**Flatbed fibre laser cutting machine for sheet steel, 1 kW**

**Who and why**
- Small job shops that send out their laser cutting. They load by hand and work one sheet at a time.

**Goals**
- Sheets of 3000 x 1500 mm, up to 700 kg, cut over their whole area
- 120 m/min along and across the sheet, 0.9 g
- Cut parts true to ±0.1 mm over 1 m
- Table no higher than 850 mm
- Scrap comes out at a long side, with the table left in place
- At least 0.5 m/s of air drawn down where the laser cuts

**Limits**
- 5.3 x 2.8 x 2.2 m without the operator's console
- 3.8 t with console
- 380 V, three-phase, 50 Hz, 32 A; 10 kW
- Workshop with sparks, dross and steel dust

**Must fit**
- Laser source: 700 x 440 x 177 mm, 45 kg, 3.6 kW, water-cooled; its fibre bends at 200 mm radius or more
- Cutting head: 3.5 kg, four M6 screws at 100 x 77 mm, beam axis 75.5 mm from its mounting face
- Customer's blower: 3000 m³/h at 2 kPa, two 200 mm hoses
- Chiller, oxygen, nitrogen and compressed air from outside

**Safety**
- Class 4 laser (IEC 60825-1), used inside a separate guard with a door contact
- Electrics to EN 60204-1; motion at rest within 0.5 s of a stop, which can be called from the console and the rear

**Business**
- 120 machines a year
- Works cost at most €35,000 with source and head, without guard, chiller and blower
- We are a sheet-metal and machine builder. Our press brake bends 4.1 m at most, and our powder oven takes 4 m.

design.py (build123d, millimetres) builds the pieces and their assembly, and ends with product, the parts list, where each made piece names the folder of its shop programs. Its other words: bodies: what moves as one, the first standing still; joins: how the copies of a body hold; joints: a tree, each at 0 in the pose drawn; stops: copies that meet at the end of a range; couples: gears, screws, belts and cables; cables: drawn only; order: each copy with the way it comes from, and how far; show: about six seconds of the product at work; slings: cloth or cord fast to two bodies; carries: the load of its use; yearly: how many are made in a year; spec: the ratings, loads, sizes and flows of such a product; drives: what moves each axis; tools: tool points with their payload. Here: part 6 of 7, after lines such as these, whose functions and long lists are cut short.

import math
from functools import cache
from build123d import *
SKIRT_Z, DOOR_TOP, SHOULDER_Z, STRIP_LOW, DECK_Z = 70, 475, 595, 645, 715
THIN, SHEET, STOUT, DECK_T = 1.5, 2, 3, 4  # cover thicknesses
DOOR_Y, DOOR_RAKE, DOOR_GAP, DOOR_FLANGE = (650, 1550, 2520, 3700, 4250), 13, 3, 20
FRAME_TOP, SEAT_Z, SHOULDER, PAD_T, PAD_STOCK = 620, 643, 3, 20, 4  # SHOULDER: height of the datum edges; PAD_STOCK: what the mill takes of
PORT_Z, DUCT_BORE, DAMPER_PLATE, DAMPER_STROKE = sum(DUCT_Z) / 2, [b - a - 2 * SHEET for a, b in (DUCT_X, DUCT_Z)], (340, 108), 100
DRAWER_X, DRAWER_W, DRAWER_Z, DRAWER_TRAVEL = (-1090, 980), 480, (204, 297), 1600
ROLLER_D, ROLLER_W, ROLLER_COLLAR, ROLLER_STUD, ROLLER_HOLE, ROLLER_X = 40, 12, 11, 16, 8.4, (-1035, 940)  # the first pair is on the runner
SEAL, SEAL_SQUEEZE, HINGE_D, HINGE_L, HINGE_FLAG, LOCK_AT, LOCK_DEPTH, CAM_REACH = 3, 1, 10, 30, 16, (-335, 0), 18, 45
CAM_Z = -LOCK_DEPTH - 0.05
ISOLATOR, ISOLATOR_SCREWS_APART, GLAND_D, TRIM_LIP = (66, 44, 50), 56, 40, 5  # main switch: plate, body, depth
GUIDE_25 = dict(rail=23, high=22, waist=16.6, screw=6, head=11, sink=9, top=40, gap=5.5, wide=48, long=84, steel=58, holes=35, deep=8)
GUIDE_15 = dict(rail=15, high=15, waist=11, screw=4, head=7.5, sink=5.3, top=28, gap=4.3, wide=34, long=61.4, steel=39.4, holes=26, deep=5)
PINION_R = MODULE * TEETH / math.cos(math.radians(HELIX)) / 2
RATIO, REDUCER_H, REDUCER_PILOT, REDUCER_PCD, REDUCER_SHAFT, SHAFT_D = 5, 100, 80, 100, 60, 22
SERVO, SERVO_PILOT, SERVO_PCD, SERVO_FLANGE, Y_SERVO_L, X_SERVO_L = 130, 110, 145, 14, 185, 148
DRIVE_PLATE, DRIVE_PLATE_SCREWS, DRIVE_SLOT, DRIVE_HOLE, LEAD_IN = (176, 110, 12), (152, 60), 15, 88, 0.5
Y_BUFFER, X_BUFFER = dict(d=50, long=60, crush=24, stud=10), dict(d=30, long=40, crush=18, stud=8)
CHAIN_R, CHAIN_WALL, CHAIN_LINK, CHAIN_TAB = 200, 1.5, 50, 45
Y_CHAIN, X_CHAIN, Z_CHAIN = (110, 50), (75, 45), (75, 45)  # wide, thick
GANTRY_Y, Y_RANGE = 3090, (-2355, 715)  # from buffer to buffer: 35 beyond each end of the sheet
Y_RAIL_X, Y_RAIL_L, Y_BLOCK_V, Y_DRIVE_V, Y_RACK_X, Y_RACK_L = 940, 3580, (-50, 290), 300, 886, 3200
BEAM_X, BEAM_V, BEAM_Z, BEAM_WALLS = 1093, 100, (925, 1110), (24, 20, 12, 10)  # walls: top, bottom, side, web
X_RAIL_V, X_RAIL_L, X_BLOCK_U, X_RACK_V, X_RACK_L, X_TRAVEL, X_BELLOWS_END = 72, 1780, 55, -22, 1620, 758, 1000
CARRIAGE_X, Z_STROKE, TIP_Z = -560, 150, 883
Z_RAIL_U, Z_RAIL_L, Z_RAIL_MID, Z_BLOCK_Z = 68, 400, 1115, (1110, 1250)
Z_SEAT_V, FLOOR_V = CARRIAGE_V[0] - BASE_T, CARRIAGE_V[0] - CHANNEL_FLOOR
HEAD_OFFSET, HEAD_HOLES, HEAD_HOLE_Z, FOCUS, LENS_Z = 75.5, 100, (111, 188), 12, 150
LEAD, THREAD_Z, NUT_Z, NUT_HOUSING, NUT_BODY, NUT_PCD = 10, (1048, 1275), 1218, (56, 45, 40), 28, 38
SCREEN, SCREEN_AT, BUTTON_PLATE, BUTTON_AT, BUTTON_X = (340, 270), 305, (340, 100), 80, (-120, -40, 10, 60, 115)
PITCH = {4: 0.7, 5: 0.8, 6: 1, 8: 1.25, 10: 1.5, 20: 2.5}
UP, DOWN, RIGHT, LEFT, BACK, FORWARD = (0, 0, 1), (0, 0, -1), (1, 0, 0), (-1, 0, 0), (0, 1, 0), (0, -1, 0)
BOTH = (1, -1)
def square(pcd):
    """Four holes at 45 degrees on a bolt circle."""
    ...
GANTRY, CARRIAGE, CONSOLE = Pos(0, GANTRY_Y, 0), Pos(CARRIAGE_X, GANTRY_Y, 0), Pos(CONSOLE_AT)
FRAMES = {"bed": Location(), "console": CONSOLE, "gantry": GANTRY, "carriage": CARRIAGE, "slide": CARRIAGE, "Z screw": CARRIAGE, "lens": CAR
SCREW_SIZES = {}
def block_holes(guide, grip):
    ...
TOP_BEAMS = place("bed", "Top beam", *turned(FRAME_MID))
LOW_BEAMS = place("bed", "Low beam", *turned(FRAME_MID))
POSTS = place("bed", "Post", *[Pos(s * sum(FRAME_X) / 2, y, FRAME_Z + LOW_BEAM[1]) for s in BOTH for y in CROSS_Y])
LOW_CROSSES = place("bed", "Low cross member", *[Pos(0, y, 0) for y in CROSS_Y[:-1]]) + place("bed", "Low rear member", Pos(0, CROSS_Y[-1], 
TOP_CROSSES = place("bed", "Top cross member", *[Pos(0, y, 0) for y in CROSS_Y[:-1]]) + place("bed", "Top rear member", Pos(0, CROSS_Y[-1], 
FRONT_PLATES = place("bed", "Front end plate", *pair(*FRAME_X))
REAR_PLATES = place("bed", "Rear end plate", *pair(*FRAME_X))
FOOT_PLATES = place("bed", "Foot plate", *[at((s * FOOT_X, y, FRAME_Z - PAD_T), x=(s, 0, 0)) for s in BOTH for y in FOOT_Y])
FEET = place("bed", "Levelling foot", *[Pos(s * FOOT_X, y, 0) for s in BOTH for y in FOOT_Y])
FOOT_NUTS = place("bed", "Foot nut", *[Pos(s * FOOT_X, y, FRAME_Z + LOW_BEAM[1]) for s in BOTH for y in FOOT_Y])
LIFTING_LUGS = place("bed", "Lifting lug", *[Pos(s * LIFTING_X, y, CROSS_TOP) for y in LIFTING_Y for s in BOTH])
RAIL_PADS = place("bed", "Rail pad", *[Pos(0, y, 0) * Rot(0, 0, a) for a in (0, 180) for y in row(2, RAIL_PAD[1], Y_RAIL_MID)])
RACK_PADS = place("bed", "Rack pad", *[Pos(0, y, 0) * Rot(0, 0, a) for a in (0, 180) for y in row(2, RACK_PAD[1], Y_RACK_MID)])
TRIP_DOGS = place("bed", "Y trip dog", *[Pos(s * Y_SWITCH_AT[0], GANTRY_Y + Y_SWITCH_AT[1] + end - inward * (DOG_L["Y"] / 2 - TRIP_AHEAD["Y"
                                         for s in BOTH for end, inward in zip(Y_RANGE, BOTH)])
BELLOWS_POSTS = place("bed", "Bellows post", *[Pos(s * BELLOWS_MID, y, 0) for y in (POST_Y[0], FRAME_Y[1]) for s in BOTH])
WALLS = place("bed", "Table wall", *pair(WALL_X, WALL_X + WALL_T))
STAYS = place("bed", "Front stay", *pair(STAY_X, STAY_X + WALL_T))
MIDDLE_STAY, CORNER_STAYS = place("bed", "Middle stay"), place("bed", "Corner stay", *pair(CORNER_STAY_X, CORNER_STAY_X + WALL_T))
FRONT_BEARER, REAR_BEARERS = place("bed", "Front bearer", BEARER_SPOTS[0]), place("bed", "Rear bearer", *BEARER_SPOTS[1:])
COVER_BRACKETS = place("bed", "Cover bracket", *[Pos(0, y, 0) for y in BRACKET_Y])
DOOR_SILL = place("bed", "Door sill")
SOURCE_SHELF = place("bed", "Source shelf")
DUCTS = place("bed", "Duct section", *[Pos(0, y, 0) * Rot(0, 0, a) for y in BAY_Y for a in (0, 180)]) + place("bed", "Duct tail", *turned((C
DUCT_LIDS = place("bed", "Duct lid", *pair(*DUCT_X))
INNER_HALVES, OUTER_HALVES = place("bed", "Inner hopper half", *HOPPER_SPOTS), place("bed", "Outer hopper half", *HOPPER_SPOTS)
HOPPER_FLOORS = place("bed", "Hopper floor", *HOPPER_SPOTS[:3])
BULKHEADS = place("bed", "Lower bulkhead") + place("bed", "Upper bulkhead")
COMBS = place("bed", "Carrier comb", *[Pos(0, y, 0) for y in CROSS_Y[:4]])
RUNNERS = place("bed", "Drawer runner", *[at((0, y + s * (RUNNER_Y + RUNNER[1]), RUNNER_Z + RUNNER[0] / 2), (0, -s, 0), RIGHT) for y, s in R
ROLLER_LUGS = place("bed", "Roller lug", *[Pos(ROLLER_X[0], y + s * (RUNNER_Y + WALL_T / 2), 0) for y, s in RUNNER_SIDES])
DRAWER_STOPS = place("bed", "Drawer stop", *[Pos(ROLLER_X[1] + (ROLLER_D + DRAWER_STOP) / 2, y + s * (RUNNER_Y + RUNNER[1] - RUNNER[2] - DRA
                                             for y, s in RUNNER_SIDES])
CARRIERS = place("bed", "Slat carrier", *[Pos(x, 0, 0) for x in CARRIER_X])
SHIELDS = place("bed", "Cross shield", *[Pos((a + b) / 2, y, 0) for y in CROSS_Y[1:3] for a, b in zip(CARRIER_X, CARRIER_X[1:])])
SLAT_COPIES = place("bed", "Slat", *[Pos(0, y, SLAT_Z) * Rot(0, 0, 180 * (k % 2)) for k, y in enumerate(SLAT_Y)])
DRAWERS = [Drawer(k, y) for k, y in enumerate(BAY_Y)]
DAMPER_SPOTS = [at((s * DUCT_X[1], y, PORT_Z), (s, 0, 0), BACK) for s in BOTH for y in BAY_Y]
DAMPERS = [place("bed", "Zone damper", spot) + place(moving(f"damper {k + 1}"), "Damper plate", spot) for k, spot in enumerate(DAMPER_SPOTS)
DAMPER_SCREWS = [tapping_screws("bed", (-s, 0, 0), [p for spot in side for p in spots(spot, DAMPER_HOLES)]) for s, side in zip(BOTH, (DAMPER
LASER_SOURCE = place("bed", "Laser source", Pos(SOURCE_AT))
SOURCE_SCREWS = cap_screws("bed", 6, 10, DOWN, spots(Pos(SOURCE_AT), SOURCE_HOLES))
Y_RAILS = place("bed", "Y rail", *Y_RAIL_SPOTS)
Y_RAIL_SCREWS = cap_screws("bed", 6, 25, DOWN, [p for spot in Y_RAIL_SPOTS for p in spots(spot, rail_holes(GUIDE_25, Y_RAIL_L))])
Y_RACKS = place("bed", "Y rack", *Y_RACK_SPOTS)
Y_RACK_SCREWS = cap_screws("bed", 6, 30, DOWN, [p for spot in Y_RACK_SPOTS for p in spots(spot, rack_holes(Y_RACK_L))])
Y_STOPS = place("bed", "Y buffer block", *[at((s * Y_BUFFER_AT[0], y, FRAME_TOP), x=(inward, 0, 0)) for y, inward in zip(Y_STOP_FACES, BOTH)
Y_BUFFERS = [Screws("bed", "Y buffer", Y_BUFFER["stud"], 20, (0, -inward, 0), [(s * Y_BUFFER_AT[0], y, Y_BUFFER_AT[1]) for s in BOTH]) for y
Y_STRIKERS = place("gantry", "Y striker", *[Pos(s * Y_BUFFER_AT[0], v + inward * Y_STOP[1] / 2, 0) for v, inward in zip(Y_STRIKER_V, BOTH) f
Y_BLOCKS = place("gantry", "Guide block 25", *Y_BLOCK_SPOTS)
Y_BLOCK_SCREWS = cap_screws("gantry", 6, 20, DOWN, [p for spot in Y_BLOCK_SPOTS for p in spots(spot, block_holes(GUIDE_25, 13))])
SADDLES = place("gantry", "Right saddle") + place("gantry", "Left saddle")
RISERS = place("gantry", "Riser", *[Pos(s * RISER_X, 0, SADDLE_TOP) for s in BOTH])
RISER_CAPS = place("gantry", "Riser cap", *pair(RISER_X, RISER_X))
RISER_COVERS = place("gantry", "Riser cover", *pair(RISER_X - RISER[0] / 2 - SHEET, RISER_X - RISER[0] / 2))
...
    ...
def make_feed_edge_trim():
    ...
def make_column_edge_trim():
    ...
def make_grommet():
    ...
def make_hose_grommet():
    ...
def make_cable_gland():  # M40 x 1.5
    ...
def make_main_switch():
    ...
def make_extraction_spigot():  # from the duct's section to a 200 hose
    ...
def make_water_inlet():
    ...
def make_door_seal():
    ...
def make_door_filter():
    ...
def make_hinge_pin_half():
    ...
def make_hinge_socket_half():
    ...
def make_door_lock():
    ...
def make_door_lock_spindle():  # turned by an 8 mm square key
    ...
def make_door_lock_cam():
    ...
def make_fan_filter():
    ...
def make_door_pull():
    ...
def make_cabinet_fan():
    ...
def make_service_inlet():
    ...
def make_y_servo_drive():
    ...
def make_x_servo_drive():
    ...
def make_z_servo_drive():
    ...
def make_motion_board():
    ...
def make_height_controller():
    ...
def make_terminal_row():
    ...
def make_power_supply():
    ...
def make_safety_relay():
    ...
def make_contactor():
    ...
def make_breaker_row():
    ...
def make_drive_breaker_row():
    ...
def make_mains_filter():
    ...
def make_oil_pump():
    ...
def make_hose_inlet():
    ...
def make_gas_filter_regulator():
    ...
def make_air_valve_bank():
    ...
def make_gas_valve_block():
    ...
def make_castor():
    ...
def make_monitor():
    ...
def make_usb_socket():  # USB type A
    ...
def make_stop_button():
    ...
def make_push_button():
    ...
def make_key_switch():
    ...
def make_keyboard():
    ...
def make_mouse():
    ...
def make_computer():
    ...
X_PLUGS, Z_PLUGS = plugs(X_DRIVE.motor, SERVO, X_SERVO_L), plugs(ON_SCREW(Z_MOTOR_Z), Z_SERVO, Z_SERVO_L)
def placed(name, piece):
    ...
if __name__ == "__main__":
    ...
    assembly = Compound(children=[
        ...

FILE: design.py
        *placed("Right corner", make_right_corner()),  # Right corner
        *placed("Left corner", make_left_corner()),  # Left corner
        *placed("Corner cheek", make_corner_cheek()),  # Corner cheek
        *placed("Front side frame", make_front_side_frame()),  # Front side frame
        *placed("Rear side frame", make_rear_side_frame()),  # Rear side frame
        *placed("Door head", make_door_head()),  # Door head
        *placed("Left plinth", make_left_plinth()),  # Left plinth
        *placed("Front side door", make_front_side_door()),  # Front side door
        *placed("Second side door", make_second_side_door()),  # Second side door
        *placed("Third side door", make_third_side_door()),  # Third side door
        *placed("Rear side door", make_rear_side_door()),  # Rear side door
        *placed("Door pin", make_door_pin()),  # Door pin
        *placed("Door catch", make_door_catch()),  # Door catch
        *placed("Rear box shell", make_rear_box_shell()),  # Rear box shell
        *placed("Rear box wall", make_rear_box_wall()),  # Rear box wall
        *placed("Rear box front", make_rear_box_front()),  # Rear box front
        *placed("Rear box ring", make_rear_box_ring()),  # Rear box ring
        *placed("Rear box panel", make_rear_box_panel()),  # Rear box panel
        *placed("Rear door", make_rear_door()),  # Rear door
        *placed("Extraction spigot", make_extraction_spigot()),  # Extraction spigot
        *placed("Water inlet", make_water_inlet()),  # Water inlet
        *placed("Stop button", make_stop_button()),  # Stop button
        *placed("Button nut", make_button_nut()),  # Button nut
        *placed("Gas panel", make_gas_panel()),  # Gas panel
        *placed("Gas filter regulator", make_gas_filter_regulator()),  # Gas filter regulator
        *placed("Gas valve block", make_gas_valve_block()),  # Gas valve block
        *placed("Hose inlet", make_hose_inlet()),  # Hose inlet
        *placed("Hose grommet", make_hose_grommet()),  # Hose grommet
        *placed("Cabinet back", make_cabinet_back()),  # Cabinet back
        *placed("Cabinet front", make_cabinet_front()),  # Cabinet front
        *placed("Cabinet top", make_cabinet_top()),  # Cabinet top
        *placed("Cabinet end", make_cabinet_end()),  # Cabinet end
        *placed("Feed box", make_feed_box()),  # Feed box
        *placed("Wedge", make_wedge()),  # Wedge
        *placed("Right plinth", make_right_plinth()),  # Right plinth
        *placed("Cabinet rib", make_cabinet_rib()),  # Cabinet rib
        *placed("Cabinet partition", make_cabinet_partition()),  # Cabinet partition
        *placed("Cabinet ceiling", make_cabinet_ceiling()),  # Cabinet ceiling
        *placed("Feed ceiling", make_feed_ceiling()),  # Feed ceiling
        *placed("Cabinet door", make_cabinet_door()),  # Cabinet door
        *placed("Door seal", make_door_seal()),  # Door seal
        *placed("Door filter", make_door_filter()),  # Door filter
        *placed("Door pull", make_door_pull()),  # Door pull
        *placed("Hinge pin half", make_hinge_pin_half()),  # Hinge pin half
        *placed("Hinge socket half", make_hinge_socket_half()),  # Hinge socket half
        *placed("Door lock", make_door_lock()),  # Door lock
        *placed("Door lock spindle", make_door_lock_spindle()),  # Door lock spindle
        *placed("Door lock cam", make_door_lock_cam()),  # Door lock cam
        *placed("Air valve bank", make_air_valve_bank()),  # Air valve bank
        *placed("Oil pump", make_oil_pump()),  # Oil pump
        *placed("Drive breaker row", make_drive_breaker_row()),  # Drive breaker row
        *placed("Y servo drive", make_y_servo_drive()),  # Y servo drive
        *placed("X servo drive", make_x_servo_drive()),  # X servo drive
        *placed("Z servo drive", make_z_servo_drive()),  # Z servo drive
        *placed("Motion board", make_motion_board()),  # Motion board
        *placed("Height controller", make_height_controller()),  # Height controller
        *placed("Terminal row", make_terminal_row()),  # Terminal row
        *placed("Power supply", make_power_supply()),  # Power supply
        *placed("Safety relay", make_safety_relay()),  # Safety relay
        *placed("Contactor", make_contactor()),  # Contactor
        *placed("Mains filter", make_mains_filter()),  # Mains filter
        *placed("Breaker row", make_breaker_row()),  # Breaker row
        *placed("Valve board", make_valve_board()),  # Valve board
        *placed("Standoff", make_standoff()),  # Standoff
        *placed("Ceiling cable entry", make_ceiling_cable_entry()),  # Ceiling cable entry
        *placed("Partition cable entry", make_partition_cable_entry()),  # Partition cable entry
        *placed("Source cable entry", make_source_cable_entry()),  # Source cable entry
        *placed("Grommet", make_grommet()),  # Grommet
        *placed("Hand hole plug", make_hand_hole_plug()),  # Hand hole plug
        *placed("Feed edge trim", make_feed_edge_trim()),  # Feed edge trim
        *placed("Cable gland", make_cable_gland()),  # Cable gland
        *placed("Gland nut", make_gland_nut()),  # Gland nut
        *placed("Main switch", make_main_switch()),  # Main switch
        *placed("Cabinet fan", make_cabinet_fan()),  # Cabinet fan
        *placed("Fan filter", make_fan_filter()),  # Fan filter
        *placed("Service inlet", make_service_inlet()),  # Service inlet
        *placed("Console floor", make_console_floor()),  # Console floor
        *placed("Console foot", make_console_foot()),  # Console foot
        *placed("Column front", make_column_front()),  # Column front
        *placed("Column back", make_column_back()),  # Column back
        *placed("Console desk", make_console_desk()),  # Console desk
        *placed("Keyboard tray", make_keyboard_tray()),  # Keyboard tray
        *placed("Keyboard shelf", make_keyboard_shelf()),  # Keyboard shelf
        *placed("Console skirt", make_console_skirt()),  # Console skirt
        *placed("Column side", make_column_side()),  # Column side
        *placed("Right column guard", make_right_column_guard()),  # Right column guard
        *placed("Left column guard", make_left_column_guard()),  # Left column guard
        *placed("Castor", make_castor()),  # Castor
        *placed("Monitor", make_monitor()),  # Monitor
        *placed("Button plate", make_button_plate()),  # Button plate
        *placed("Clinch nut M4", make_clinch_nut_m4()),  # Clinch nut M4
        *placed("USB socket", make_usb_socket()),  # USB socket
        *placed("Column edge trim", make_column_edge_trim()),  # Column edge trim
        *placed("Push button", make_push_button()),  # Push button
        *placed("Key switch", make_key_switch()),  # Key switch
        *placed("Keyboard", make_keyboard()),  # Keyboard
        *placed("Mouse", make_mouse()),  # Mouse
        *placed("Computer", make_computer()),  # Computer
        *placed("Button screw M4x20", make_screw("Button screw M4x20")),  # Button screw M4x20
        *placed("Button screw M4x6", make_screw("Button screw M4x6")),  # Button screw M4x6
        *placed("Button screw M4x8", make_screw("Button screw M4x8")),  # Button screw M4x8
        *placed("Button screw M5x10", make_screw("Button screw M5x10")),  # Button screw M5x10
        *placed("Button screw M5x12", make_screw("Button screw M5x12")),  # Button screw M5x12
        *placed("Button screw M5x8", make_screw("Button screw M5x8")),  # Button screw M5x8
        *placed("Button screw M6x10", make_screw("Button screw M6x10")),  # Button screw M6x10
        *placed("Button screw M6x12", make_screw("Button screw M6x12")),  # Button screw M6x12
        *placed("Button screw M6x20", make_screw("Button screw M6x20")),  # Button screw M6x20
        *placed("Button screw M6x8", make_screw("Button screw M6x8")),  # Button screw M6x8
        *placed("Cap screw M10x25", make_screw("Cap screw M10x25")),  # Cap screw M10x25
        *placed("Cap screw M10x40", make_screw("Cap screw M10x40")),  # Cap screw M10x40
        *placed("Cap screw M4x12", make_screw("Cap screw M4x12")),  # Cap screw M4x12
        *placed("Cap screw M4x16", make_screw("Cap screw M4x16")),  # Cap screw M4x16
        *placed("Cap screw M4x20", make_screw("Cap screw M4x20")),  # Cap screw M4x20
        *placed("Cap screw M4x25", make_screw("Cap screw M4x25")),  # Cap screw M4x25
        *placed("Cap screw M4x6", make_screw("Cap screw M4x6")),  # Cap screw M4x6
        *placed("Cap screw M5x12", make_screw("Cap screw M5x12")),  # Cap screw M5x12
        *placed("Cap screw M5x16", make_screw("Cap screw M5x16")),  # Cap screw M5x16
        *placed("Cap screw M5x20", make_screw("Cap screw M5x20")),  # Cap screw M5x20
        *placed("Cap screw M5x25", make_screw("Cap screw M5x25")),  # Cap screw M5x25
        *placed("Cap screw M5x8", make_screw("Cap screw M5x8")),  # Cap screw M5x8
        *placed("Cap screw M6x10", make_screw("Cap screw M6x10")),  # Cap screw M6x10
        *placed("Cap screw M6x12", make_screw("Cap screw M6x12")),  # Cap screw M6x12
        *placed("Cap screw M6x16", make_screw("Cap screw M6x16")),  # Cap screw M6x16
        *placed("Cap screw M6x20", make_screw("Cap screw M6x20")),  # Cap screw M6x20
        *placed("Cap screw M6x25", make_screw("Cap screw M6x25")),  # Cap screw M6x25
        *placed("Cap screw M6x30", make_screw("Cap screw M6x30")),  # Cap screw M6x30
        *placed("Cap screw M6x45", make_screw("Cap screw M6x45")),  # Cap screw M6x45
        *placed("Cap screw M6x8", make_screw("Cap screw M6x8")),  # Cap screw M6x8
        *placed("Cap screw M8x12", make_screw("Cap screw M8x12")),  # Cap screw M8x12
        *placed("Cap screw M8x16", make_screw("Cap screw M8x16")),  # Cap screw M8x16
        *placed("Cap screw M8x30", make_screw("Cap screw M8x30")),  # Cap screw M8x30
        *placed("Cap screw M8x40", make_screw("Cap screw M8x40")),  # Cap screw M8x40
        *placed("Cap screw M8x45", make_screw("Cap screw M8x45")),  # Cap screw M8x45
        *placed("Cap screw M8x60", make_screw("Cap screw M8x60")),  # Cap screw M8x60
        *placed("Tapping screw 4.2x9.5", make_screw("Tapping screw 4.2x9.5")),  # Tapping screw 4.2x9.5
    ])

# ======== Pieces

RED, WHITE, DARK = "#d22730 paint", "#ececec paint", "#2b2b2d paint"
S235, DC01, ALLOY = "mild steel S235", "steel DC01", "aluminium 6061-T6"
MADE = {
    (S235, DARK): "Top beam, Low beam, Post, Low cross member, Low rear member, Top cross member, Top rear member, Front end plate, Rear end plate, Foot plate, Lifting lug, Rail pad, "
                  "Rack pad, Y buffer block, Y trip dog, Bellows post, Table wall, Front stay, Middle stay, Corner stay, Front bearer, Rear bearer, Cover bracket, Door sill, Source shelf, "
                  "Duct section, Duct tail, Duct lid, Inner hopper half, Outer hopper half, Hopper floor, Lower bulkhead, Upper bulkhead, Carrier comb, Drawer runner, Roller lug, Drawer stop, "
                  "Scrap drawer, Drawer partition, Right saddle, Left saddle, Y striker, Riser, Riser cap, X chain tray, X trip dog, Y bellows frame, X bellows frame, "
                  "X bellows angle, X chain arm, Chain mast, Z chain anchor",
    (S235, "blackened steel"): "Slat, Slat carrier, Cross shield, Buffer block, X striker, Jack block, Pinion washer",
    (S235, RED): "Right strip, Left strip, Strip web, Hood lug, Cabinet back, Gas panel",
    (S235, WHITE): "Front deck, Rear deck, Y chain arm, Console floor, Console foot",
    (DC01, RED): "Strip end, Right corner, Left corner, Corner cheek, Rear box shell, Rear box wall, Rear box front, Rear box ring, Cabinet front, Cabinet end, Cabinet rib, "
                 "Cabinet partition, Cabinet ceiling, Feed ceiling, Riser cover, Inner hood band, Outer hood band, Right inner cheek, Left inner cheek, Outer cheek, Right column guard, Left column guard",
    (DC01, WHITE): "Front side frame, Rear side frame, Door head, Left plinth, Right plinth, Wedge, Cabinet top, Front sill, Rear panel, Beam cover, Hood core, Right motor cover, Left motor cover, "
                   "Motor cover lid, Motor hatch, Z tie, Right end cap, Left end cap, Rear shelf, Right Z side, Left Z side, Z vent, Console skirt, Column front, Column back, Column side, Console desk, "
                   "Keyboard tray, Keyboard shelf, Button plate",
    (DC01, DARK): "Front side door, Second side door, Third side door, Rear side door, Front panel, Rear door, Rear box panel, Cabinet door, Feed box, Top duct, Z top, Z front, Z back",
    (ALLOY, "aluminium"): "Beam, Adapter plate, Reducer plate, Z base, Z motor mount, Nut housing, Z slide, Head plate",
    ("aluminium A356", "aluminium"): "Carriage",
    ("FR4", "#1d6b3a plastic"): "Valve board"}
PIECES = {name: {"folder": name.lower().replace(" ", "_"), "material": material, "finish": finish} for (material, finish), names in MADE.items() for name in names.split(", ")}
PIECES.update({name: {"bought": f"{kind} {'' if kind == 'TAPPING' else 'M'}{d}x{length}"} for name, (kind, d, length) in SCREW_SIZES.items()})


def thread(d, start, way, length, male=False, pitch=None):
    return {"male": male, "d": d, "pitch": pitch or PITCH[d], "from": list(start), "to": list(Vector(start) + Vector(way) * length)}


def buy(sold_as, finish, grams, *threads, **more):
    """grams: for each piece of the unit, by its name; the threads belong to the first."""
    for k, (name, mass) in enumerate(grams.items()):
        PIECES[name] = {"bought": sold_as, "finish": finish if isinstance(finish, str) else finish[k], "grams": mass, **more}
        if threads and k == 0:
            PIECES[name]["threads"] = list(threads)


BLACK, GREY, STEEL = "black plastic", "light grey plastic", "steel"
PIECES.update({"Foot nut": {"bought": "ISO4032 M20"}, "Dowel": {"bought": "ISO2338 12x35"}, "Standoff": {"bought": "STANDOFF M4x10"}, "Clinch nut M4": {"bought": "CLINCH M4"},
               "Clinch nut M5": {"bought": "CLINCH M5"}, "Self-locking nut M5": {"bought": "ISO7040 M5"}, "Thin nut M6": {"bought": "ISO4035 M6"}, "Washer M8": {"bought": "ISO7089 M8"},
               "Washer M10": {"bought": "ISO7089 M10"}, "Nut M8": {"bought": "ISO4032 M8"}})
buy("diamond locating pin 12 x 35, hardened and ground, shank p6, head e7", STEEL, {"Diamond pin": 23})
buy("tubular copper earth lug 6 mm2, 6.4 eye", "copper", {"Earth lug": 3})
buy("toothed lock washer DIN 6798 M6", "zinc steel", {"Lock washer": 0.4})
PIECES["Foot plate"]["threads"] = [thread(20, (0, 0, 0), UP, PAD_T)]
buy("machine levelling foot M20, base 120, 3000 kg", DARK, {"Levelling foot": 1700}, thread(20, (0, 0, 42), UP, FOOT_STUD - 42, True))
buy("profile rail guide 25 with ball blocks", STEEL, {"Guide block 25": 510, "Y rail": round(3.21 * Y_RAIL_L), "X rail": round(3.21 * X_RAIL_L)},
    *[thread(6, p, DOWN, GUIDE_25["deep"]) for p in block_holes(GUIDE_25, 0)])
# The pump oils all twelve guide blocks, the three racks and the ball nut through four distributors. The fittings at the lines' ends are left off
buy("profile rail guide 15 with ball blocks", STEEL, {"Guide block 15": 180, "Z rail": 580}, *[thread(4, p, DOWN, GUIDE_15["deep"]) for p in block_holes(GUIDE_15, 0)])
buy("helical rack and pinion set, module 2, 30 teeth, hardened and ground", STEEL, {"Y rack": round(4.1 * Y_RACK_L), "X rack": round(4.1 * X_RACK_L), "Pinion": 520})
buy("planetary reducer 90, 5:1, 130 N m, keyed input", ("aluminium", STEEL, STEEL), {"Reducer": 2600, "Reducer output": 1150, "Reducer input": 500},
    *[thread(6, (*p, 0), UP, 14) for p in square(REDUCER_PCD)], *[thread(8, (*p, REDUCER_H), DOWN, 20) for p in square(SERVO_PCD)])
PIECES["Reducer output"]["threads"] = [thread(6, (0, 0, 1 - REDUCER_SHAFT), UP, 16)]
buy("AC servo motor 130, 380 V 1.5 kW, 7.2 N m at 2000 rpm, up to 3000 rpm, 23-bit encoder", (DARK, STEEL), {"Y servo": 6000, "Y servo rotor": 2200})
buy("AC servo motor 130, 380 V 1 kW, 4.8 N m at 2000 rpm, up to 3000 rpm, 23-bit encoder", (DARK, STEEL), {"X servo": 4500, "X servo rotor": 1600})
buy("AC servo motor 60, 220 V 400 W, 1.27 N m, 3000 rpm, 24 V brake, 23-bit encoder", (DARK, STEEL), {"Z servo": 1500, "Z servo rotor": 350})
buy("ball screw 16 x 10 with flanged nut", STEEL, {"Ball screw": 400, "Ball nut": 241}, thread(12, (0, 0, 22), UP, 14, True, 1))
buy("screw support BK12 with paired angular-contact bearings 7001", ("blackened steel", STEEL), {"Fixed support": 380, "Angular bearing pair": 35})
buy("screw support BF12 with ball bearing 6000", ("blackened steel", STEEL), {"End support": 290, "Radial bearing": 8})
buy("bearing lock nut M12 x 1", "blackened steel", {"Lock nut": 13}, thread(12, (0, 0, 0), UP, 8, False, 1))
buy("disc coupling 32 x 40 with clamping hubs, bores 10 and 14", "aluminium", {"Coupling": 65}, *[thread(4, (x, 0.5, z), BACK, 10) for x, _, z in CLAMP_HOLES])
buy("urethane stop ring 28 x 18 x 10", "#c89b3c plastic", {"Stop ring": 5}, material="rubber")
for buffer_name, size, screws, buffer_grams in (("Buffer", X_BUFFER, X_BUFFERS[0], 50), ("Y buffer", Y_BUFFER, Y_BUFFERS[0], 190)):
    buy(f"polyurethane buffer {size['d']} x {size['long']}, 90 Shore A, M{screws.d} stud", "#c89b3c plastic", {buffer_name: buffer_grams}, thread(screws.d, (0, 0, 0), DOWN, screws.length, True), material="TPU")
buy("inductive limit switch 24 V, 8 mm range", "#e08a1e plastic", {"Limit switch": 45})
buy("metering oil distributor, 5 outlets and a through port", "brass", {"Oil distributor": 240})
buy("shoulder screw M5 x 10, shoulder 8 x 3.3, low head", "blackened steel", {"Bellows peg": 5}, thread(5, (0, 0, 0), DOWN, 10, True))
buy("pivot pin 8 x 8 with M5 stud", STEEL, {"Door pin": 4}, thread(5, (0, 0, 0), DOWN, 6, True))
buy("ball-bearing stud roller 40 x 12, M8, 1500 N", "zinc steel", {"Roller stud": 35, "Roller wheel": 90}, thread(8, (0, 0, 0), DOWN, ROLLER_STUD, True))
buy("preamplifier of the capacitive height sensor, 24 V", "aluminium", {"Sensor preamplifier": 70})
buy("fibre cutting head 3 kW, QBH, with 24 V focus servo and height sensor", ("aluminium", "blackened steel"), {"Cutting head": 3300, "Focus lens carrier": 70},
    thread(36, (0, 0, 22), UP, 7, True, 1))
buy("ceramic nozzle holder 31, M14", "white plastic", {"Ceramic ring": 18}, thread(14, (0, 0, 10), UP, 7, False, 1), material="ceramic")
buy("lock ring M36 x 1 of the nozzle holder", STEEL, {"Nozzle lock ring": 38}, thread(36, (0, 0, 19), UP, 9, False, 1))
buy("cutting nozzle 28, bore 2, M14", "copper", {"Nozzle": 24}, thread(14, (0, 0, 10), UP, 6, True, 1))
buy("height controller display 24 V", BLACK, {"Height display": 180})
for chain_name, chain_size, chain_grams in (("Y chain", Y_CHAIN, 4400), ("X chain", X_CHAIN, 2100), ("Z chain", Z_CHAIN, 1700)):
    buy(f"{chain_name[0]} energy chain {chain_size[0]} x {chain_size[1]}, R{CHAIN_R}, with end brackets", BLACK, {chain_name: chain_grams}, material="PA6", flexible=True)
# A Y bellows closes to 145 and opens to 3270, 83% of its 3950 of cloth; an X bellows closes to 124 and opens to 1680, 80% of its 2110
for cover_name, cover_grams in (("Front Y bellows", 1300), ("Rear Y bellows", 1300), ("Right X bellows", 550), ("Left X bellows", 550)):
    buy(f"pleated way cover of flame-proof cloth, {cover_name}", "#2f3032 plastic", {cover_name: cover_grams}, material="fabric")
buy("ball transfer unit 25 with machined steel body, two-hole flange, 150 kg", "chrome", {"Ball unit": 220})
buy("plate damper 320 x 90 with spring-return air cylinder 32 x 100", "zinc steel", {"Zone damper": 2100, "Damper plate": 1400})
buy("fibre laser source 1 kW, 1070 nm, 380 V 3.6 kW, water cooled, in a sealed case", "#27406b paint", {"Laser source": 45000})
buy("push-to-open door catch with a ferrite magnet, 6 kg", BLACK, {"Door catch": 30})
buy("panel catch with a ferrite magnet, 6 kg", BLACK, {"Panel magnet": 30})
for trim_name, trim_opening in (("Cheek edge trim", CABLE_WAY), ("Feed edge trim", FEED_WAY), ("Column edge trim", COLUMN_WAY)):
    trim_length = round(2 * sum(b - a for a, b in trim_opening))
    buy(f"EPDM edge trim, cut to {trim_length}", "black rubber", {trim_name: round(0.04 * trim_length)}, material="rubber", flexible=True)

for grommet_name, grommet_t in (("Grommet", DECK_T), ("Hose grommet", SHEET)):
    buy(f"EPDM open grommet for a {AIR_HOLE_D} hole in {grommet_t} mm sheet", "black rubber", {grommet_name: 7}, material="rubber", flexible=True)
for plate_name, plate_kind, plate_way in (("Source cable entry", "split cable entry", SOURCE_WAY), ("Ceiling cable entry", "split cable entry", CEILING_WAY),
                                          ("Partition cable entry", "split cable entry", PARTITION_WAY), ("Hand hole plug", "blanking plug", FOOT_WAY)):
    plate_wide, plate_high = (b - a for a, b in plate_way)
    buy(f"EPDM {plate_kind} {plate_wide:g} x {plate_high:g}, IP54", "black rubber", {plate_name: round(0.004 * plate_wide * plate_high)}, material="rubber", flexible=True)
buy("self-adhesive EPDM foam door seal 12 x 4, as a frame", "black rubber", {"Door seal": 25}, material="foam")
buy("G4 filter mat 630 x 130 in a frame with a ferrite magnet strip", GREY, {"Door filter": 180})
buy("fan grille 120 with a G4 filter mat", GREY, {"Fan filter": 60})
buy("weld-on lift-off flag hinge 10 x 60, half with the pin", RED, {"Hinge pin half": 24}, material=S235)
buy("weld-on lift-off flag hinge 10 x 60, half with the socket", DARK, {"Hinge socket half": 15}, material=S235)
buy("quarter-turn cabinet lock M22, 8 mm square drive", "chrome", {"Door lock": 36, "Door lock spindle": 16}, thread(22, (0, 0, 0), DOWN, LOCK_DEPTH, True, 1.5))
PIECES["Door lock spindle"]["threads"] = [thread(5, (0, 0, CAM_Z - STOUT + 0.2), UP, 13.8)]
buy("cranked cam 45 for a quarter-turn lock", "zinc steel", {"Door lock cam": 20})
buy("cable gland M40 with a five-hole insert", BLACK, {"Cable gland": 45}, thread(GLAND_D, (0, 0, 0), UP, 13, True, 1.5))
buy("gland lock nut M40 x 1.5", BLACK, {"Gland nut": 6}, thread(GLAND_D, (0, 0, 0), UP, 6, False, 1.5))
buy("lockable main switch 3 x 40 A, 380 V, for panel mounting", "#d21f1f plastic", {"Main switch": 210})
buy("flanged duct transition 196 x 134 to a 200 hose", "zinc steel", {"Extraction spigot": 1250})
buy("snap-in recessed door pull 26 x 90", GREY, {"Door pull": 12}, material="ABS")
buy("axial fan 120 x 38, 24 V 6 W", BLACK, {"Cabinet fan": 300}, *[thread(4, p, UP, 12) for p in FAN_HOLES])
buy("gland plate with mains gland and four M12 sockets: guard, chiller, blower, warning lamp", "zinc steel", {"Service inlet": 550})
buy("connection block for oxygen, nitrogen, air and two water hoses", "aluminium", {"Hose inlet": 850})
buy("plate with two bulkhead fittings for 12 mm water hose", "brass", {"Water inlet": 330})
buy("central lubrication pump 24 V 30 W, 2 litres, with level switch", GREY, {"Oil pump": 3200})
buy("gas filter regulator 25 bar with gauge", "aluminium", {"Gas filter regulator": 700})
buy("gas manifold 24 V: solenoid, check and proportional valves", "aluminium", {"Gas valve block": 1600})
buy("bank of six 3/2 air valves 24 V 2 W", "aluminium", {"Air valve bank": 650})
buy("servo drive 380 V 1.5 kW, 17 A peak, with fan, braking resistor, dynamic brake, quick stop and safe torque off", BLACK, {"Y servo drive": 2100})
buy("servo drive 380 V 1 kW, 11 A peak, with fan, braking resistor, dynamic brake, quick stop and safe torque off", BLACK, {"X servo drive": 2000})
buy("servo drive 220 V 400 W, 9 A peak, with brake output, quick stop and safe torque off", BLACK, {"Z servo drive": 1100})
buy("four-axis laser motion control board 24 V 15 W", "#1d6b3a plastic", {"Motion board": 450})
buy("capacitive height controller 24 V 10 W", GREY, {"Height controller": 600})
buy("row of 22 terminal blocks with earth terminals on a DIN rail", GREY, {"Terminal row": 420})
buy("power supply 220 V to 24 V 6.5 A", "aluminium", {"Power supply": 650})
buy("two-channel safety relay 24 V for stop buttons and guard, with instant contacts and contacts delayed by 0.5 s", "#e3c51b plastic", {"Safety relay": 260})
buy("contactor 3 x 32 A, 24 V coil", GREY, {"Contactor": 550})
buy("three-phase mains filter 380 V 36 A", "aluminium", {"Mains filter": 1300})
buy("circuit breakers 380 V 32 A and branch breakers on a DIN rail", "white plastic", {"Breaker row": 1250})
buy("three 3-pole circuit breakers C10 and a 2-pole C6 on a DIN rail, with busbar", "white plastic", {"Drive breaker row": 1350})
buy("swivel castor 50 with brake, stem M10 x 15, 40 kg", BLACK, {"Castor": 190}, thread(10, (0, 0, 0), UP, 15, True))
buy("panel monitor 15 inch, 12 V 20 W", BLACK, {"Monitor": 2800})
for control_name, control_kind, control_finish in (("Stop button", "emergency stop button 22 mm, 40 mm head, 2 NC", "#d21f1f plastic"),
                                                   ("Push button", "push button 22 mm, 24 V, 1 NO", "chrome"), ("Key switch", "key switch 22 mm, 24 V, 1 NO", "chrome")):
    buy(control_kind, control_finish, {control_name: 50}, thread(22, (0, 0, 0), DOWN, 16, True, 1.5))
buy("panel nut M22 x 1.5", BLACK, {"Button nut": 3}, thread(22, (0, 0, 0), UP, 6, False, 1.5))
buy("wireless compact keyboard", BLACK, {"Keyboard": 380})
buy("wireless mouse", BLACK, {"Mouse": 80})
buy("snap-in USB A panel socket with lead", BLACK, {"USB socket": 25}, material="ABS")
buy("industrial computer 220 V 150 W", DARK, {"Computer": 7500})


# ======== Joins

def each(firsts, seconds, how="weld"):
    return [[a, b, how] for a in firsts for b in seconds]


def paired(firsts, seconds, how="weld"):
    """Joins copies in turn; the shorter list is gone through again."""
    return [[firsts[k % len(firsts)], seconds[k % len(seconds)], how] for k in range(max(len(firsts), len(seconds)))]


def by_side(copies, pairs, how="weld"):
    """The first half of the copies joins the right one of a pair, the second half the left one."""
    return [[copy, pairs[2 * k // len(copies)], how] for k, copy in enumerate(copies)]


RACK_DRIVES = [*Y_DRIVES, X_DRIVE]
HOOKED = [(frames[k], hanger.copies[2 * k + n]) for frames, hanger in zip((FIXED_FRAMES[:2], SADDLE_FRAMES[:2], SADDLE_FRAMES[2:], FIXED_FRAMES[2:]), FRAME_PEGS) for k in (0, 1) for n in (0, 1)]
HOOKED += [(frame, peg) for frame, hanger in zip(X_FRAMES, X_FRAME_PEGS) for peg in hanger.copies]
JOINS = [
    *by_side(POSTS, LOW_BEAMS), *by_side(POSTS, TOP_BEAMS), *each(LOW_CROSSES, LOW_BEAMS), *each(TOP_CROSSES, TOP_BEAMS), *by_side(FOOT_PLATES, LOW_BEAMS),
    *paired(FRONT_PLATES + REAR_PLATES, LOW_BEAMS), *paired(FRONT_PLATES + REAR_PLATES + Y_STOPS + BELLOWS_POSTS, TOP_BEAMS),
    *by_side(RAIL_PADS, TOP_BEAMS), *by_side(RACK_PADS, TOP_BEAMS), *by_side(TRIP_DOGS, TOP_BEAMS), *by_side(LIFTING_LUGS, TOP_CROSSES[::4]),
    *each(WALLS, TOP_CROSSES), *paired(COMBS, TOP_CROSSES[:4]), *each(STAYS, LOW_CROSSES[:1] + TOP_CROSSES[:1] + FRONT_BEARER), *each(REAR_BEARERS + BULKHEADS[1:], WALLS),
    *each(COVER_BRACKETS, TOP_BEAMS[1:]), *each(DOOR_SILL, LOW_BEAMS[1:]), *each(SOURCE_SHELF, LOW_CROSSES[3:]), *paired(DUCTS, DUCT_LIDS), *each(DUCT_LIDS, TOP_CROSSES[1:]),
    *each(MIDDLE_STAY, LOW_CROSSES[:1] + TOP_CROSSES[:1]), *paired(CORNER_STAYS, FRONT_PLATES), *paired(CORNER_STAYS, TOP_BEAMS),
    *each(BULKHEADS, TOP_CROSSES[3:4]), *each(BULKHEADS[:1], LOW_CROSSES[3:4]), *each(RUNNERS, LOW_BEAMS), *paired(ROLLER_LUGS + DRAWER_STOPS, RUNNERS),
    *[join for others in (OUTER_HALVES, HOPPER_FLOORS, TOP_CROSSES[:3], TOP_CROSSES[1:4], DUCTS[:6:2] + DUCTS[1:6:2]) for join in paired(INNER_HALVES, others)],
    *by_side(OUTER_HALVES, DUCT_LIDS), *[join for drawer in DRAWERS for join in each(drawer.partitions, drawer.pan)],
    *each(CARRIERS, TOP_CROSSES[:4], "rests"), *by_side(SHIELDS, TOP_CROSSES[1:3], "rests"), *each(SLAT_COPIES, CARRIERS[::2], "rests"),
    *paired(STRIPS, STRIP_WEBS + STRIP_ENDS), *by_side(CHEEKS, CORNERS), *each(FRONT_SIDE, REAR_SIDE + LEFT_PLINTH), *each(REAR_SIDE, DOOR_HEAD),
    *paired(BOX_WALLS + BOX_FRONTS + BOX_RINGS, BOX_SHELLS), *paired(BOX_FRONTS + BOX_RINGS, BOX_WALLS), *each(GAS_PANEL, BOX_FRONTS[:1]),
    *each(CABINET_BACK + CABINET_TOP + CABINET_END + WEDGE, CABINET_FRONT), *each(RIBS + CABINET_END, CABINET_BACK + CABINET_TOP), *each(RIBS, CABINET_FRONT),
    *each(CEILINGS, CABINET_BACK + CABINET_FRONT),
    *each(WEDGE, RIGHT_PLINTH), *each(FEED_BOX, CABINET_TOP), *each(STANDOFFS, CABINET_BACK, "press"),
    *each(CLINCH_NUTS, CABINET_TOP, "press"), *each(PIVOT_NUTS, DOOR_HEAD, "press"), *each(DESK_NUTS, DESK, "press"),
    *[join for door in CABINET_DOORS for join in (*each(door.pins, CABINET_FRONT), *each(door.sockets, door.sheet), *each(door.seal, door.sheet, "glue"),
                                                  *each(door.filter, door.sheet, "magnet"), *each(door.pull, door.sheet, "snap"))],
    *paired(RISERS + Y_STRIKERS, SADDLES), *paired(RISERS, RISER_CAPS), *each(DOWELS, RISER_CAPS[:1], "press"), *each(BEAM_DOWELS, BEAM, "press"), *each(Z_DOWELS, CASTING, "press"),
    *paired(INNER_BANDS + OUTER_BANDS, HOOD_CORES), *paired(INNER_BANDS + MOTOR_COVERS[:1], INNER_CHEEKS), *paired(OUTER_BANDS + HOOD_LUGS + MOTOR_COVERS + END_CAPS, OUTER_CHEEKS),
    *paired(MOTOR_LIDS, MOTOR_COVERS), *each(Y_CHAIN_ARM, END_CAPS[:1]), *each(TOP_DUCT, SHELF),
    *each(Z_SIDES + Z_ANCHOR, Z_TOP), *each(Z_TIE, Z_SIDES), *paired(Z_VENTS, Z_SIDES), *each(Z_FRONT, PANEL_MAGNET, "magnet"),
    *paired(STOP_RINGS, END_SUPPORT[:1] + FIXED_SUPPORT[:1], "glue"), *each(COUPLING, BALL_SCREW[:1] + Z_MOTOR[1:], "clamp"),
    *each(BALL_SCREW[:1], END_SUPPORT[1:], "press"),  # a light fit against the screw's shoulder, kept by a circlip that is left off
    *paired(FRONT_BELLOWS + REAR_BELLOWS, FIXED_FRAMES, "glue"), *paired(FRONT_BELLOWS + REAR_BELLOWS, SADDLE_FRAMES, "glue"),
    *paired(X_BELLOWS, X_FRAMES, "glue"), *paired(X_BELLOWS, X_ANGLES, "glue"), *[[frame, peg, "rests"] for frame, peg in HOOKED],
    *each(SKIRTS, CONSOLE_FLOOR + CONSOLE_FOOT), *each(COLUMN_SIDES + COLUMN_FRONT + COLUMN_BACK, CONSOLE_FOOT), *each(COLUMN_FRONT + COLUMN_BACK + DESK + KEY_TRAY, COLUMN_SIDES),
    *each(KEY_FLOOR, KEY_TRAY), *each(PLATE, DESK), *each(USB_SOCKETS, DESK, "snap"), *paired(GUARDS, COLUMN_SIDES), *each(KEYBOARD + MOUSE, KEY_FLOOR, "rests")]


# ======== Order of assembly

def put(copies, way=UP, travel=300):
    return [{"put": list(copies), "from": list(way), "travel": travel}]


def along(copies, *moves):
    return [{"put": list(copies), "path": [list(move) for move in moves]}]


def slid_on(blocks, way, rail_end, lift):
    """Guide blocks run on over the end of their rails, a pair at a time."""
    return along(blocks[:2], Vector(way) * rail_end[0], Vector(lift) * 200) + along(blocks[2:], Vector(way) * rail_end[1], Vector(lift) * 200)


def in_turn(*lists, way=UP, travel=300):
    return [step for copies in lists for step in put(copies, way, travel)]


def from_outside(copies, travel=300):
    """Right and left copies, each from its own side."""
    return put(copies[::2], RIGHT, travel) + put(copies[1::2], LEFT, travel)


def fasten(*patterns):
    return [step for screws in patterns for step in put(screws.copies, -screws.way, screws.length + 5)]


def bolt(*patterns):
    """Screws with self-locking nuts."""
    return [step for screws in patterns for step in fasten(screws) + put(CHAIN_NUTS[screws], screws.way, 12)]


def earth(point):
    washer, lug, screw = point
    return in_turn(washer, lug, way=-screw.way, travel=20) + fasten(screw)


def fit_oiler(oiler):
    return put(oiler[0], -oiler[1].way, 50) + fasten(oiler[1])


def aside(name, steps, way=UP, travel=300, path=None):
    """A group that is built on the bench and then fitted."""
    return [{"group": name, "steps": steps}, {"put": [f"@{name}"], "path": path} if path else put([f"@{name}"], way, travel)[0]]


def fit_drive(drive):
    bench = put(drive.reducer) + in_turn(drive.plate, way=DOWN, travel=80) + fasten(drive.reducer_screws) + in_turn(drive.pinion, drive.washer, way=DOWN, travel=40) + fasten(drive.end_screw)
    return (put(drive.jack, UP, 40) + fasten(drive.jack_screws) + aside(f"{drive.name} reducer", bench, path=[list(drive.toward * -5), [0, 0, 300]])
            + put(drive.plate_washers, UP, 20) + put(drive.jack_nut, -drive.toward, 10) + fasten(drive.plate_screws, drive.jack_screw) + put(drive.servo, UP, 100) + fasten(drive.servo_screws))


def fit_drawer(drawer):
    rollers = lambda both: [step for roller, nut, way in both for step in put(roller, way, 25) + put(nut, -way, 20)]
    return (rollers(drawer.fixed) + aside(drawer.body, put(drawer.pan) + put(drawer.partitions, UP, 100) + rollers(drawer.own), LEFT, 2200)
            + fasten(drawer.stop_screws) + put(drawer.stop_nuts, UP, 15))


def hang(door):
    """A cabinet door is built on the bench and lowered onto its hinge pins."""
    bench = (put(door.sheet) + put(door.sockets, BACK, 20) + in_turn(door.pull, door.lock, way=RIGHT, travel=30)
             + in_turn(door.nut, door.seal, door.filter, door.cam, way=LEFT, travel=30) + fasten(door.cam_screw))
    return aside(door.body, bench, path=[[0, 0, HINGE_L - 8], [0, 10.5, 0], [100, 0, 0]])


def hook_on(doors):
    """The side doors are hooked on their upper pins and swung in; then the lower pins go in."""
    swing = {"at": [PIVOTS[0][0], 0, DOOR_TOP - DOOR_GAP], "axis": list(BACK), "angle": 4}
    return (fasten(UPPER_PINS) + put(UPPER_WASHERS, DOWN, 20) + [{**along(doors, (0, 0, -6.5), (-100, 0, 0))[0], "turn": swing}]
            + put(LOWER_WASHERS, LEFT, 30) + fasten(LOWER_PINS))


def hood(k):
    one = lambda copies: copies[k:k + 1]
    out = (BOTH[k], 0, 0)
    steps = (put(one(HOOD_CORES)) + in_turn(one(OUTER_BANDS), one(OUTER_CHEEKS), one(END_CAPS), way=out) + put(one(HOOD_LUGS), -Vector(out), 100)
             + in_turn(one(INNER_BANDS), one(INNER_CHEEKS), way=-Vector(out)) + put(one(MOTOR_COVERS), DOWN, 500) + put(one(MOTOR_LIDS), BACK, 200)
             + put(one(CHEEK_TRIMS), -Vector(out), 20))
    if k == 0:
        steps += put(Y_CHAIN_ARM, BACK) + put(HEIGHT_DISPLAY, -DISPLAY_SCREWS.way, 30) + fasten(DISPLAY_SCREWS)
    return aside(f"hood {k + 1}", steps, UP, 600)


def side_by_side(name, steps, way=UP, travel=300):
    """A right and a left group; steps(pick, side) lists one of them."""
    return [step for k, s in enumerate(BOTH) for step in aside(f"{name} {k + 1}", steps(lambda copies: copies[k:k + 1], s), way(s) if callable(way) else way, travel)]


# The frame is stress-relieved at 600 C before its pads are milled, which no step here says
WELD_BED = (
    in_turn(LOW_BEAMS, LOW_CROSSES, POSTS, SOURCE_SHELF, BULKHEADS[:1], RUNNERS, TOP_BEAMS, TOP_CROSSES, travel=600) + in_turn(FOOT_PLATES, ROLLER_LUGS, way=DOWN, travel=50)
    + put(DRAWER_STOPS, RIGHT, 60)
    + side_by_side("duct", lambda one, s: put(one(DUCT_LIDS)) + in_turn(*[one(DUCTS[k:]) for k in range(0, len(DUCTS), 2)], way=DOWN), BACK, 4100)
    + in_turn(INNER_HALVES[:3], INNER_HALVES[3:], travel=450) + put(HOPPER_FLOORS, DOWN, 30)
    + [step for s, side in zip(BOTH, (OUTER_HALVES[:3], OUTER_HALVES[3:])) for step in along(side, Vector(s * SLOPE_WAY.X, 0, SLOPE_WAY.Z) * 320, (0, 0, 200))]
    + in_turn(COMBS + LIFTING_LUGS, WALLS, BULKHEADS[1:], REAR_BEARERS, RAIL_PADS[::2], RAIL_PADS[1::2], RACK_PADS[::2], RACK_PADS[1::2], Y_STOPS, TRIP_DOGS, BELLOWS_POSTS, travel=450)
    + in_turn(STAYS, MIDDLE_STAY, FRONT_PLATES, CORNER_STAYS, way=FORWARD) + put(FRONT_BEARER)
    + put(REAR_PLATES, BACK) + in_turn(COVER_BRACKETS, DOOR_SILL, way=LEFT) + put(FEET, DOWN, 180) + put(FOOT_NUTS, UP, 60))
FIT_BED = (
    [step for damper, spot in zip(DAMPERS, DAMPER_SPOTS) for step in put(damper, Plane(spot).z_dir, 260)] + fasten(*DAMPER_SCREWS)
    + put(LASER_SOURCE, BACK, 800) + fasten(SOURCE_SCREWS) + [step for drawer in DRAWERS for step in fit_drawer(drawer)] + in_turn(CARRIERS, SHIELDS, travel=150)
    + put(Y_RAILS) + fasten(Y_RAIL_SCREWS) + slid_on(Y_BLOCKS, BACK, (1190, 850), UP) + put(Y_RACKS) + fasten(Y_RACK_SCREWS, *Y_BUFFERS)
    + side_by_side("strip", lambda one, s: put(one(STRIPS)) + put(one(STRIP_WEBS), DOWN, 100) + put(one(STRIP_ENDS), BACK, 20), lambda s: (s, 0, 0)) + fasten(*STRIP_SCREWS)
    + in_turn(FRONT_SILL, FRONT_PANEL, way=FORWARD) + fasten(*PANEL_SCREWS)
    + aside("rear panel", put(REAR_PANEL) + put(REAR_STOP + WATER_INLET, BACK, 60) + put(REAR_STOP_NUT, FORWARD, 50) + fasten(WATER_SCREWS), BACK) + fasten(REAR_PANEL_SCREWS)
    + put(FRONT_DECK + REAR_DECK) + fasten(*DECK_SCREWS) + put(BALL_UNITS, UP, 50) + fasten(BALL_SCREWS) + put(SLAT_COPIES, UP, 120))

COVER_BED = (
    aside("cabinet", put(CABINET_FRONT) + put([pin for door in CABINET_DOORS for pin in door.pins], RIGHT, 20)
          + aside("cabinet back", put(CABINET_BACK) + put(STANDOFFS, LEFT, 20), UP, 700) + put(RIBS, UP, 700) + put(CEILINGS, UP, 100)
          + aside("cabinet top", put(CABINET_TOP) + put(CLINCH_NUTS, DOWN, 20)) + put(FEED_BOX) + put(CABINET_END, BACK) + in_turn(WEDGE, RIGHT_PLINTH, way=FORWARD)
          + put(FAN, FORWARD, 50) + put(INLET_PLATE + MAIN_SWITCH + FAN_FILTER, BACK, 70) + fasten(FAN_SCREWS, INLET_SCREWS, ISOLATOR_SCREWS)
          + put(GLAND + FEED_TRIM + CEILING_ENTRY, DOWN, 20) + put(PARTITION_ENTRY, BACK, 20) + along(GLAND_NUT, (0, 0, 100), (200, 0, 0)),
          path=[[0, -200, 0], [700, 0, 0]])
    + fasten(CABINET_SCREWS) + put(BACK_TRIMS, RIGHT, 20) + put([copy for copies in ELECTRIC_COPIES.values() for copy in copies] + VALVE_BOARD, RIGHT, 400)
    + earth(BED_EARTH) + fasten(ELECTRIC_SCREWS, BOARD_SCREWS)
    + aside("side", put(FRONT_SIDE) + put(REAR_SIDE, BACK) + aside("door head", put(DOOR_HEAD) + put(PIVOT_NUTS, UP, 20), RIGHT, 100) + put(LEFT_PLINTH, FORWARD) + put(CATCHES, DOWN, 30) + fasten(CATCH_SCREWS),
            path=[[0, -200, 0], [-500, 0, 0]]) + fasten(SIDE_SCREWS)
    + side_by_side("corner", lambda one, s: put(one(CORNERS)) + put(one(CHEEKS[::2]), (-s, 0, 0), 50) + put(one(CHEEKS[1::2]), (s, 0, 0), 50), UP, 600)
    + side_by_side("box", lambda one, s: put(one(BOX_SHELLS)) + put(one(BOX_WALLS), (-s, 0, 0)) + put(one(BOX_FRONTS), FORWARD) + put(GAS_PANEL, BACK, 400) * (s > 0)
                   + put(one(BOX_RINGS), BACK), BACK) + fasten(BOX_SCREWS) + put(HOSE_GROMMET, BACK, 20) + in_turn(GAS_COPIES, GAS_SCREWS.copies, way=BACK, travel=400))
GANTRY_UP = (
    side_by_side("saddle", lambda one, s: in_turn(one(SADDLES), one(RISERS), one(RISER_CAPS)) + put(one(Y_STRIKERS) + one(Y_STRIKERS[2:]) + one(Y_SWITCHES), DOWN, 40)
                 + put(Y_SWITCH_SCREWS.copies[1 - s:3 - s], DOWN, 30) + put(one(RISER_COVERS), (-s, 0, 0), 50) + fasten(*one(RISER_COVER_SCREWS)))
    + fasten(Y_BLOCK_SCREWS) + fit_oiler(Y_OILERS[0]) + fit_oiler(Y_OILERS[1]) + fit_drive(Y_DRIVES[0]) + fit_drive(Y_DRIVES[1]) + put(DOWELS, UP, 40)
    + aside("beam", put(BEAM) + in_turn(BEAM_DOWELS, ADAPTERS, way=DOWN, travel=50) + fasten(ADAPTER_SCREWS) + put(X_RAILS) + fasten(X_RAIL_SCREWS) + slid_on(X_BLOCKS, RIGHT, (1555, 1445), UP)
            + put(X_RACK + X_STOPS) + fasten(X_RACK_SCREWS, X_STOP_SCREWS, *X_BUFFERS) + put(BEAM_COVER, DOWN) + fasten(BEAM_COVER_SCREWS)
            + in_turn(X_DOGS, TRAY, way=BACK) + fasten(X_DOG_SCREWS, TRAY_SCREWS) + earth(BEAM_EARTH))
    + put(CAP_WASHERS, UP, 20) + fasten(CAP_SCREWS) + [step for hanger in FRAME_PEGS for step in along(hanger.copies, hanger.way * -60, (0, 0, 700))]
    + put(FIXED_FRAMES + SADDLE_FRAMES, UP, 70) + put(FRONT_BELLOWS + REAR_BELLOWS, UP, 70))
CARRIAGE_UP = (
    aside("carriage", put(CASTING) + put(X_STRIKERS, DOWN, 20) + fasten(X_STRIKER_SCREWS) + put(Z_DOWELS, FORWARD, 40)) + fasten(X_BLOCK_SCREWS)
    + fit_drive(X_DRIVE) + fit_oiler(X_OILER) + put(X_SWITCH + X_CHAIN_ARM, BACK, 200) + fasten(X_SWITCH_SCREWS, X_ARM_SCREWS)
    + fasten(*X_FRAME_PEGS) + put(X_FRAMES + X_ANGLES, UP, 80) + fasten(X_ANGLE_SCREWS) + put(X_BELLOWS, UP, 80)
    + along(X_CHAIN_COPY, (0, 0, 48), (0, 200, 0)) + bolt(*X_CHAIN_SCREWS)
    + put(Z_BASE, FORWARD) + fasten(Z_BASE_SCREWS) + put(Z_RAILS + Z_SWITCHES, FORWARD, 60) + fasten(Z_RAIL_SCREWS, Z_SWITCH_SCREWS) + slid_on(Z_BLOCKS, UP, (280, 140), FORWARD)
    + aside("screw", put(BALL_SCREW) + put(NUT_BLOCK, UP, 120) + fasten(NUT_SCREWS) + in_turn(STOP_RINGS[1:], FIXED_SUPPORT, LOCK_NUT, COUPLING, travel=70)
            + in_turn(STOP_RINGS[:1], END_SUPPORT, way=DOWN, travel=40), FORWARD, 100) + fasten(SUPPORT_SCREWS)
    + put(MOTOR_MOUNT, UP, 50) + fasten(MOUNT_SCREWS) + put(Z_MOTOR, UP, 60) + fasten(Z_MOTOR_SCREWS, CLAMP_SCREWS)
    + put(SLIDE, FORWARD, 50) + fasten(Z_BLOCK_SCREWS, NUT_BLOCK_SCREWS) + put(HEAD_PLATE, FORWARD, 50) + fasten(HEAD_PLATE_SCREWS) + put(MAST, FORWARD, 100) + fasten(MAST_SCREWS)
    + fit_oiler(Z_OILER) + put(PREAMP_COPY, LEFT, 50) + fasten(PREAMP_SCREWS)
    + aside("head", put(HEAD) + in_turn(CERAMIC, LOCK_RING, NOZZLE, way=DOWN, travel=30), FORWARD, 150) + fasten(HEAD_SCREWS)
    + aside("housing", put(Z_TOP) + put(Z_ANCHOR, DOWN, 100) + put(Z_SIDES, DOWN, 100) + put(Z_VENTS, DOWN, 250) + put(Z_TIE, BACK, 100) + put(PANEL_MAGNET, UP, 30) + fasten(MAGNET_SCREWS), UP, 700) + fasten(*Z_SIDE_SCREWS)
    + put(Z_CHAIN_COPY, UP, 200) + bolt(*Z_CHAIN_SCREWS) + put(Z_FRONT, FORWARD, 100) + put(Z_BACK, BACK, 50) + fasten(Z_FRONT_SCREWS, Z_BACK_SCREWS))
CLOSE_UP = (
    hood(0) + hood(1) + fasten(HOOD_SCREWS, *CHEEK_SCREWS) + put(HATCHES, BACK, 50) + fasten(HATCH_SCREWS)
    + aside("shelf", in_turn(SHELF, TOP_DUCT), BACK, 200)
    + [step for screws in SHELF_SCREWS for step in along(screws.copies, screws.way * -20, (0, 0, -200))] + put(Y_CHAIN_COPY, RIGHT, 200) + fasten(Y_CHAIN_SCREWS[0]) + bolt(Y_CHAIN_SCREWS[1])
    + hook_on(DOORS)
    + put(BOX_PANELS + REAR_DOORS + SPIGOTS, BACK, 100) + fasten(BOX_PANEL_SCREWS, REAR_DOOR_SCREWS, *SPIGOT_SCREWS) + [step for door in CABINET_DOORS for step in hang(door)])
BUILD_CONSOLE = (
    put(CONSOLE_FLOOR) + put(SKIRTS[:1], FORWARD) + put(SKIRTS[1:], BACK) + put(CONSOLE_FOOT) + from_outside(COLUMN_SIDES, 100) + put(COLUMN_FRONT, FORWARD)
    + put(COLUMN_BACK, BACK, 400) + aside("desk", put(DESK) + put(DESK_NUTS + PLATE, -SLOPE.z_dir, 20)) + from_outside(GUARDS, 100) + put(KEY_TRAY, FORWARD) + put(KEY_FLOOR, UP, 100)
    + put(CASTORS, DOWN, 30) + put(COLUMN_TRIM, BACK, 20) + put(COMPUTER, BACK) + fasten(COMPUTER_SCREWS) + earth(CONSOLE_EARTH)
    + put(BUTTONS + USB_SOCKETS, SLOPE.z_dir, 60) + along(BUTTON_NUTS, SLOPE.z_dir * -45, SLOPE.y_dir * (SCREEN_AT - BUTTON_AT), SLOPE.z_dir * 150)
    + put(MONITOR, SLOPE.z_dir, 60) + fasten(DESK_SCREWS)
    + put(KEYBOARD + MOUSE, UP, 60))


# ======== The product

def joint(name, kind, on, moves, spot, axis, limits=None, **more):
    return {"name": name, "type": kind, "on": on, "moves": moves, "at": list(spot.position), "axis": list(axis), **({"range": list(limits)} if limits else {}), **more}


def couple(follows, drive, ratio, between):
    return {"follows": follows, "drive": drive, "ratio": ratio, "between": between, "unit": True}


X_RANGE = (-X_TRAVEL - CARRIAGE_X, X_TRAVEL - CARRIAGE_X)
TIP = CARRIAGE * AT_TIP
TURN_PER_MM = math.degrees(1 / PINION_R)
JOINTS = [joint("Y", "slide", "bed", "gantry", Pos(Y_RAIL_X, GANTRY_Y, SEAT_Z + GUIDE_25["high"]), BACK, Y_RANGE),
          joint("X", "slide", "gantry", "carriage", CARRIAGE * Pos(0, X_RAIL_V, BEAM_Z[1] + GUIDE_25["high"]), RIGHT, X_RANGE),
          joint("Z", "slide", "carriage", "slide", CARRIAGE * Pos(Z_RAIL_U, Z_SEAT_V - GUIDE_15["high"], sum(Z_BLOCK_Z) / 2), UP, (-Z_STROKE, 0)),
          joint("focus", "slide", "slide", "lens", TIP * Pos(0, 0, LENS_Z), UP, (-FOCUS, FOCUS)),
          joint("Z screw", "hinge", "carriage", "Z screw", CARRIAGE * ON_SCREW(THREAD_Z[1] + 12), UP)]
COUPLES = [couple("Z screw", "Z", -360 / LEAD, BALL_SCREW)]
for rack_drive, axis_name, rack_copy, hand in zip(RACK_DRIVES, "YYX", Y_RACKS + X_RACK, (-1, 1, -1)):
    pinion_body, rotor_body, base = f"{rack_drive.name} pinion", f"{rack_drive.name} rotor", FRAMES[rack_drive.body]
    JOINTS += [joint(pinion_body, "hinge", rack_drive.body, pinion_body, base * rack_drive.frame * Pos(0, 0, DRIVE_PLATE[2]), UP),
               joint(rotor_body, "hinge", rack_drive.body, rotor_body, base * rack_drive.motor, UP)]
    COUPLES += [couple(pinion_body, axis_name, hand * TURN_PER_MM, [*rack_drive.pinion, rack_copy]), couple(rotor_body, pinion_body, RATIO, rack_drive.reducer[:0:-1])]

STOPS = [("Y", Y_RANGE[0], [Y_STRIKERS[0], Y_BUFFERS[0].copies[0]]), ("Y", Y_RANGE[1], [Y_STRIKERS[2], Y_BUFFERS[1].copies[0]]),
         ("X", X_RANGE[0], [X_STRIKERS[0], X_BUFFERS[0].copies[0]]), ("X", X_RANGE[1], [X_STRIKERS[1], X_BUFFERS[1].copies[0]]),
         ("Z", -Z_STROKE, [BALL_SCREW[1], STOP_RINGS[0]]), ("Z", 0, [BALL_SCREW[1], STOP_RINGS[1]])]
DAMPER_NAMES = [f"damper {k + 1}" for k in range(len(DAMPERS))]
JOINTS += [joint(name, "slide", "bed", name, spot, Plane(spot).z_dir, (0, DAMPER_STROKE)) for name, spot in zip(DAMPER_NAMES, DAMPER_SPOTS)]
for name, pin, swing in zip(DOOR_NAMES, LOWER_PINS.points, (133, 133, 133, 125)):  # until it meets the next door, or the side frame
    JOINTS += [joint(name.lower(), "hinge", "bed", name.lower(), Pos(pin), DOWN, (0, swing))]
for drawer, stop, name in zip(DRAWERS, DRAWER_STOPS[::2], DOOR_NAMES):
    wheel = drawer.own[0][0][1]
    JOINTS += [joint(drawer.body, "slide", "bed", drawer.body, Pos(ROLLER_X[1], drawer.y, DRAWER_Z[0]), LEFT, (0, DRAWER_TRAVEL), after={name.lower(): 90})]
    STOPS += [(drawer.body, 0, [wheel, stop]), (drawer.body, DRAWER_TRAVEL, [wheel, drawer.stop_screws.copies[0]])]
for door, swing in zip(CABINET_DOORS, (40, 174, 174, 174, 208)):  # the first meets the console where that stands, the next three their neighbours, the last the rear box
    JOINTS += [joint(door.body, "hinge", "bed", door.body, door.spot * Pos(HINGE_AT[0]), UP, (0, swing), after={door.cam_body: 90}, lifts_off=True),
               joint(door.cam_body, "hinge", door.body, door.cam_body, door.lock_spot, RIGHT, (0, 90), holds_by=door.lock)]
zone = lambda bay, stroke: {name: stroke for name in DAMPER_NAMES[bay::3]}

SHEET_LOAD_KG, HEAD_KG = 700, 3.5
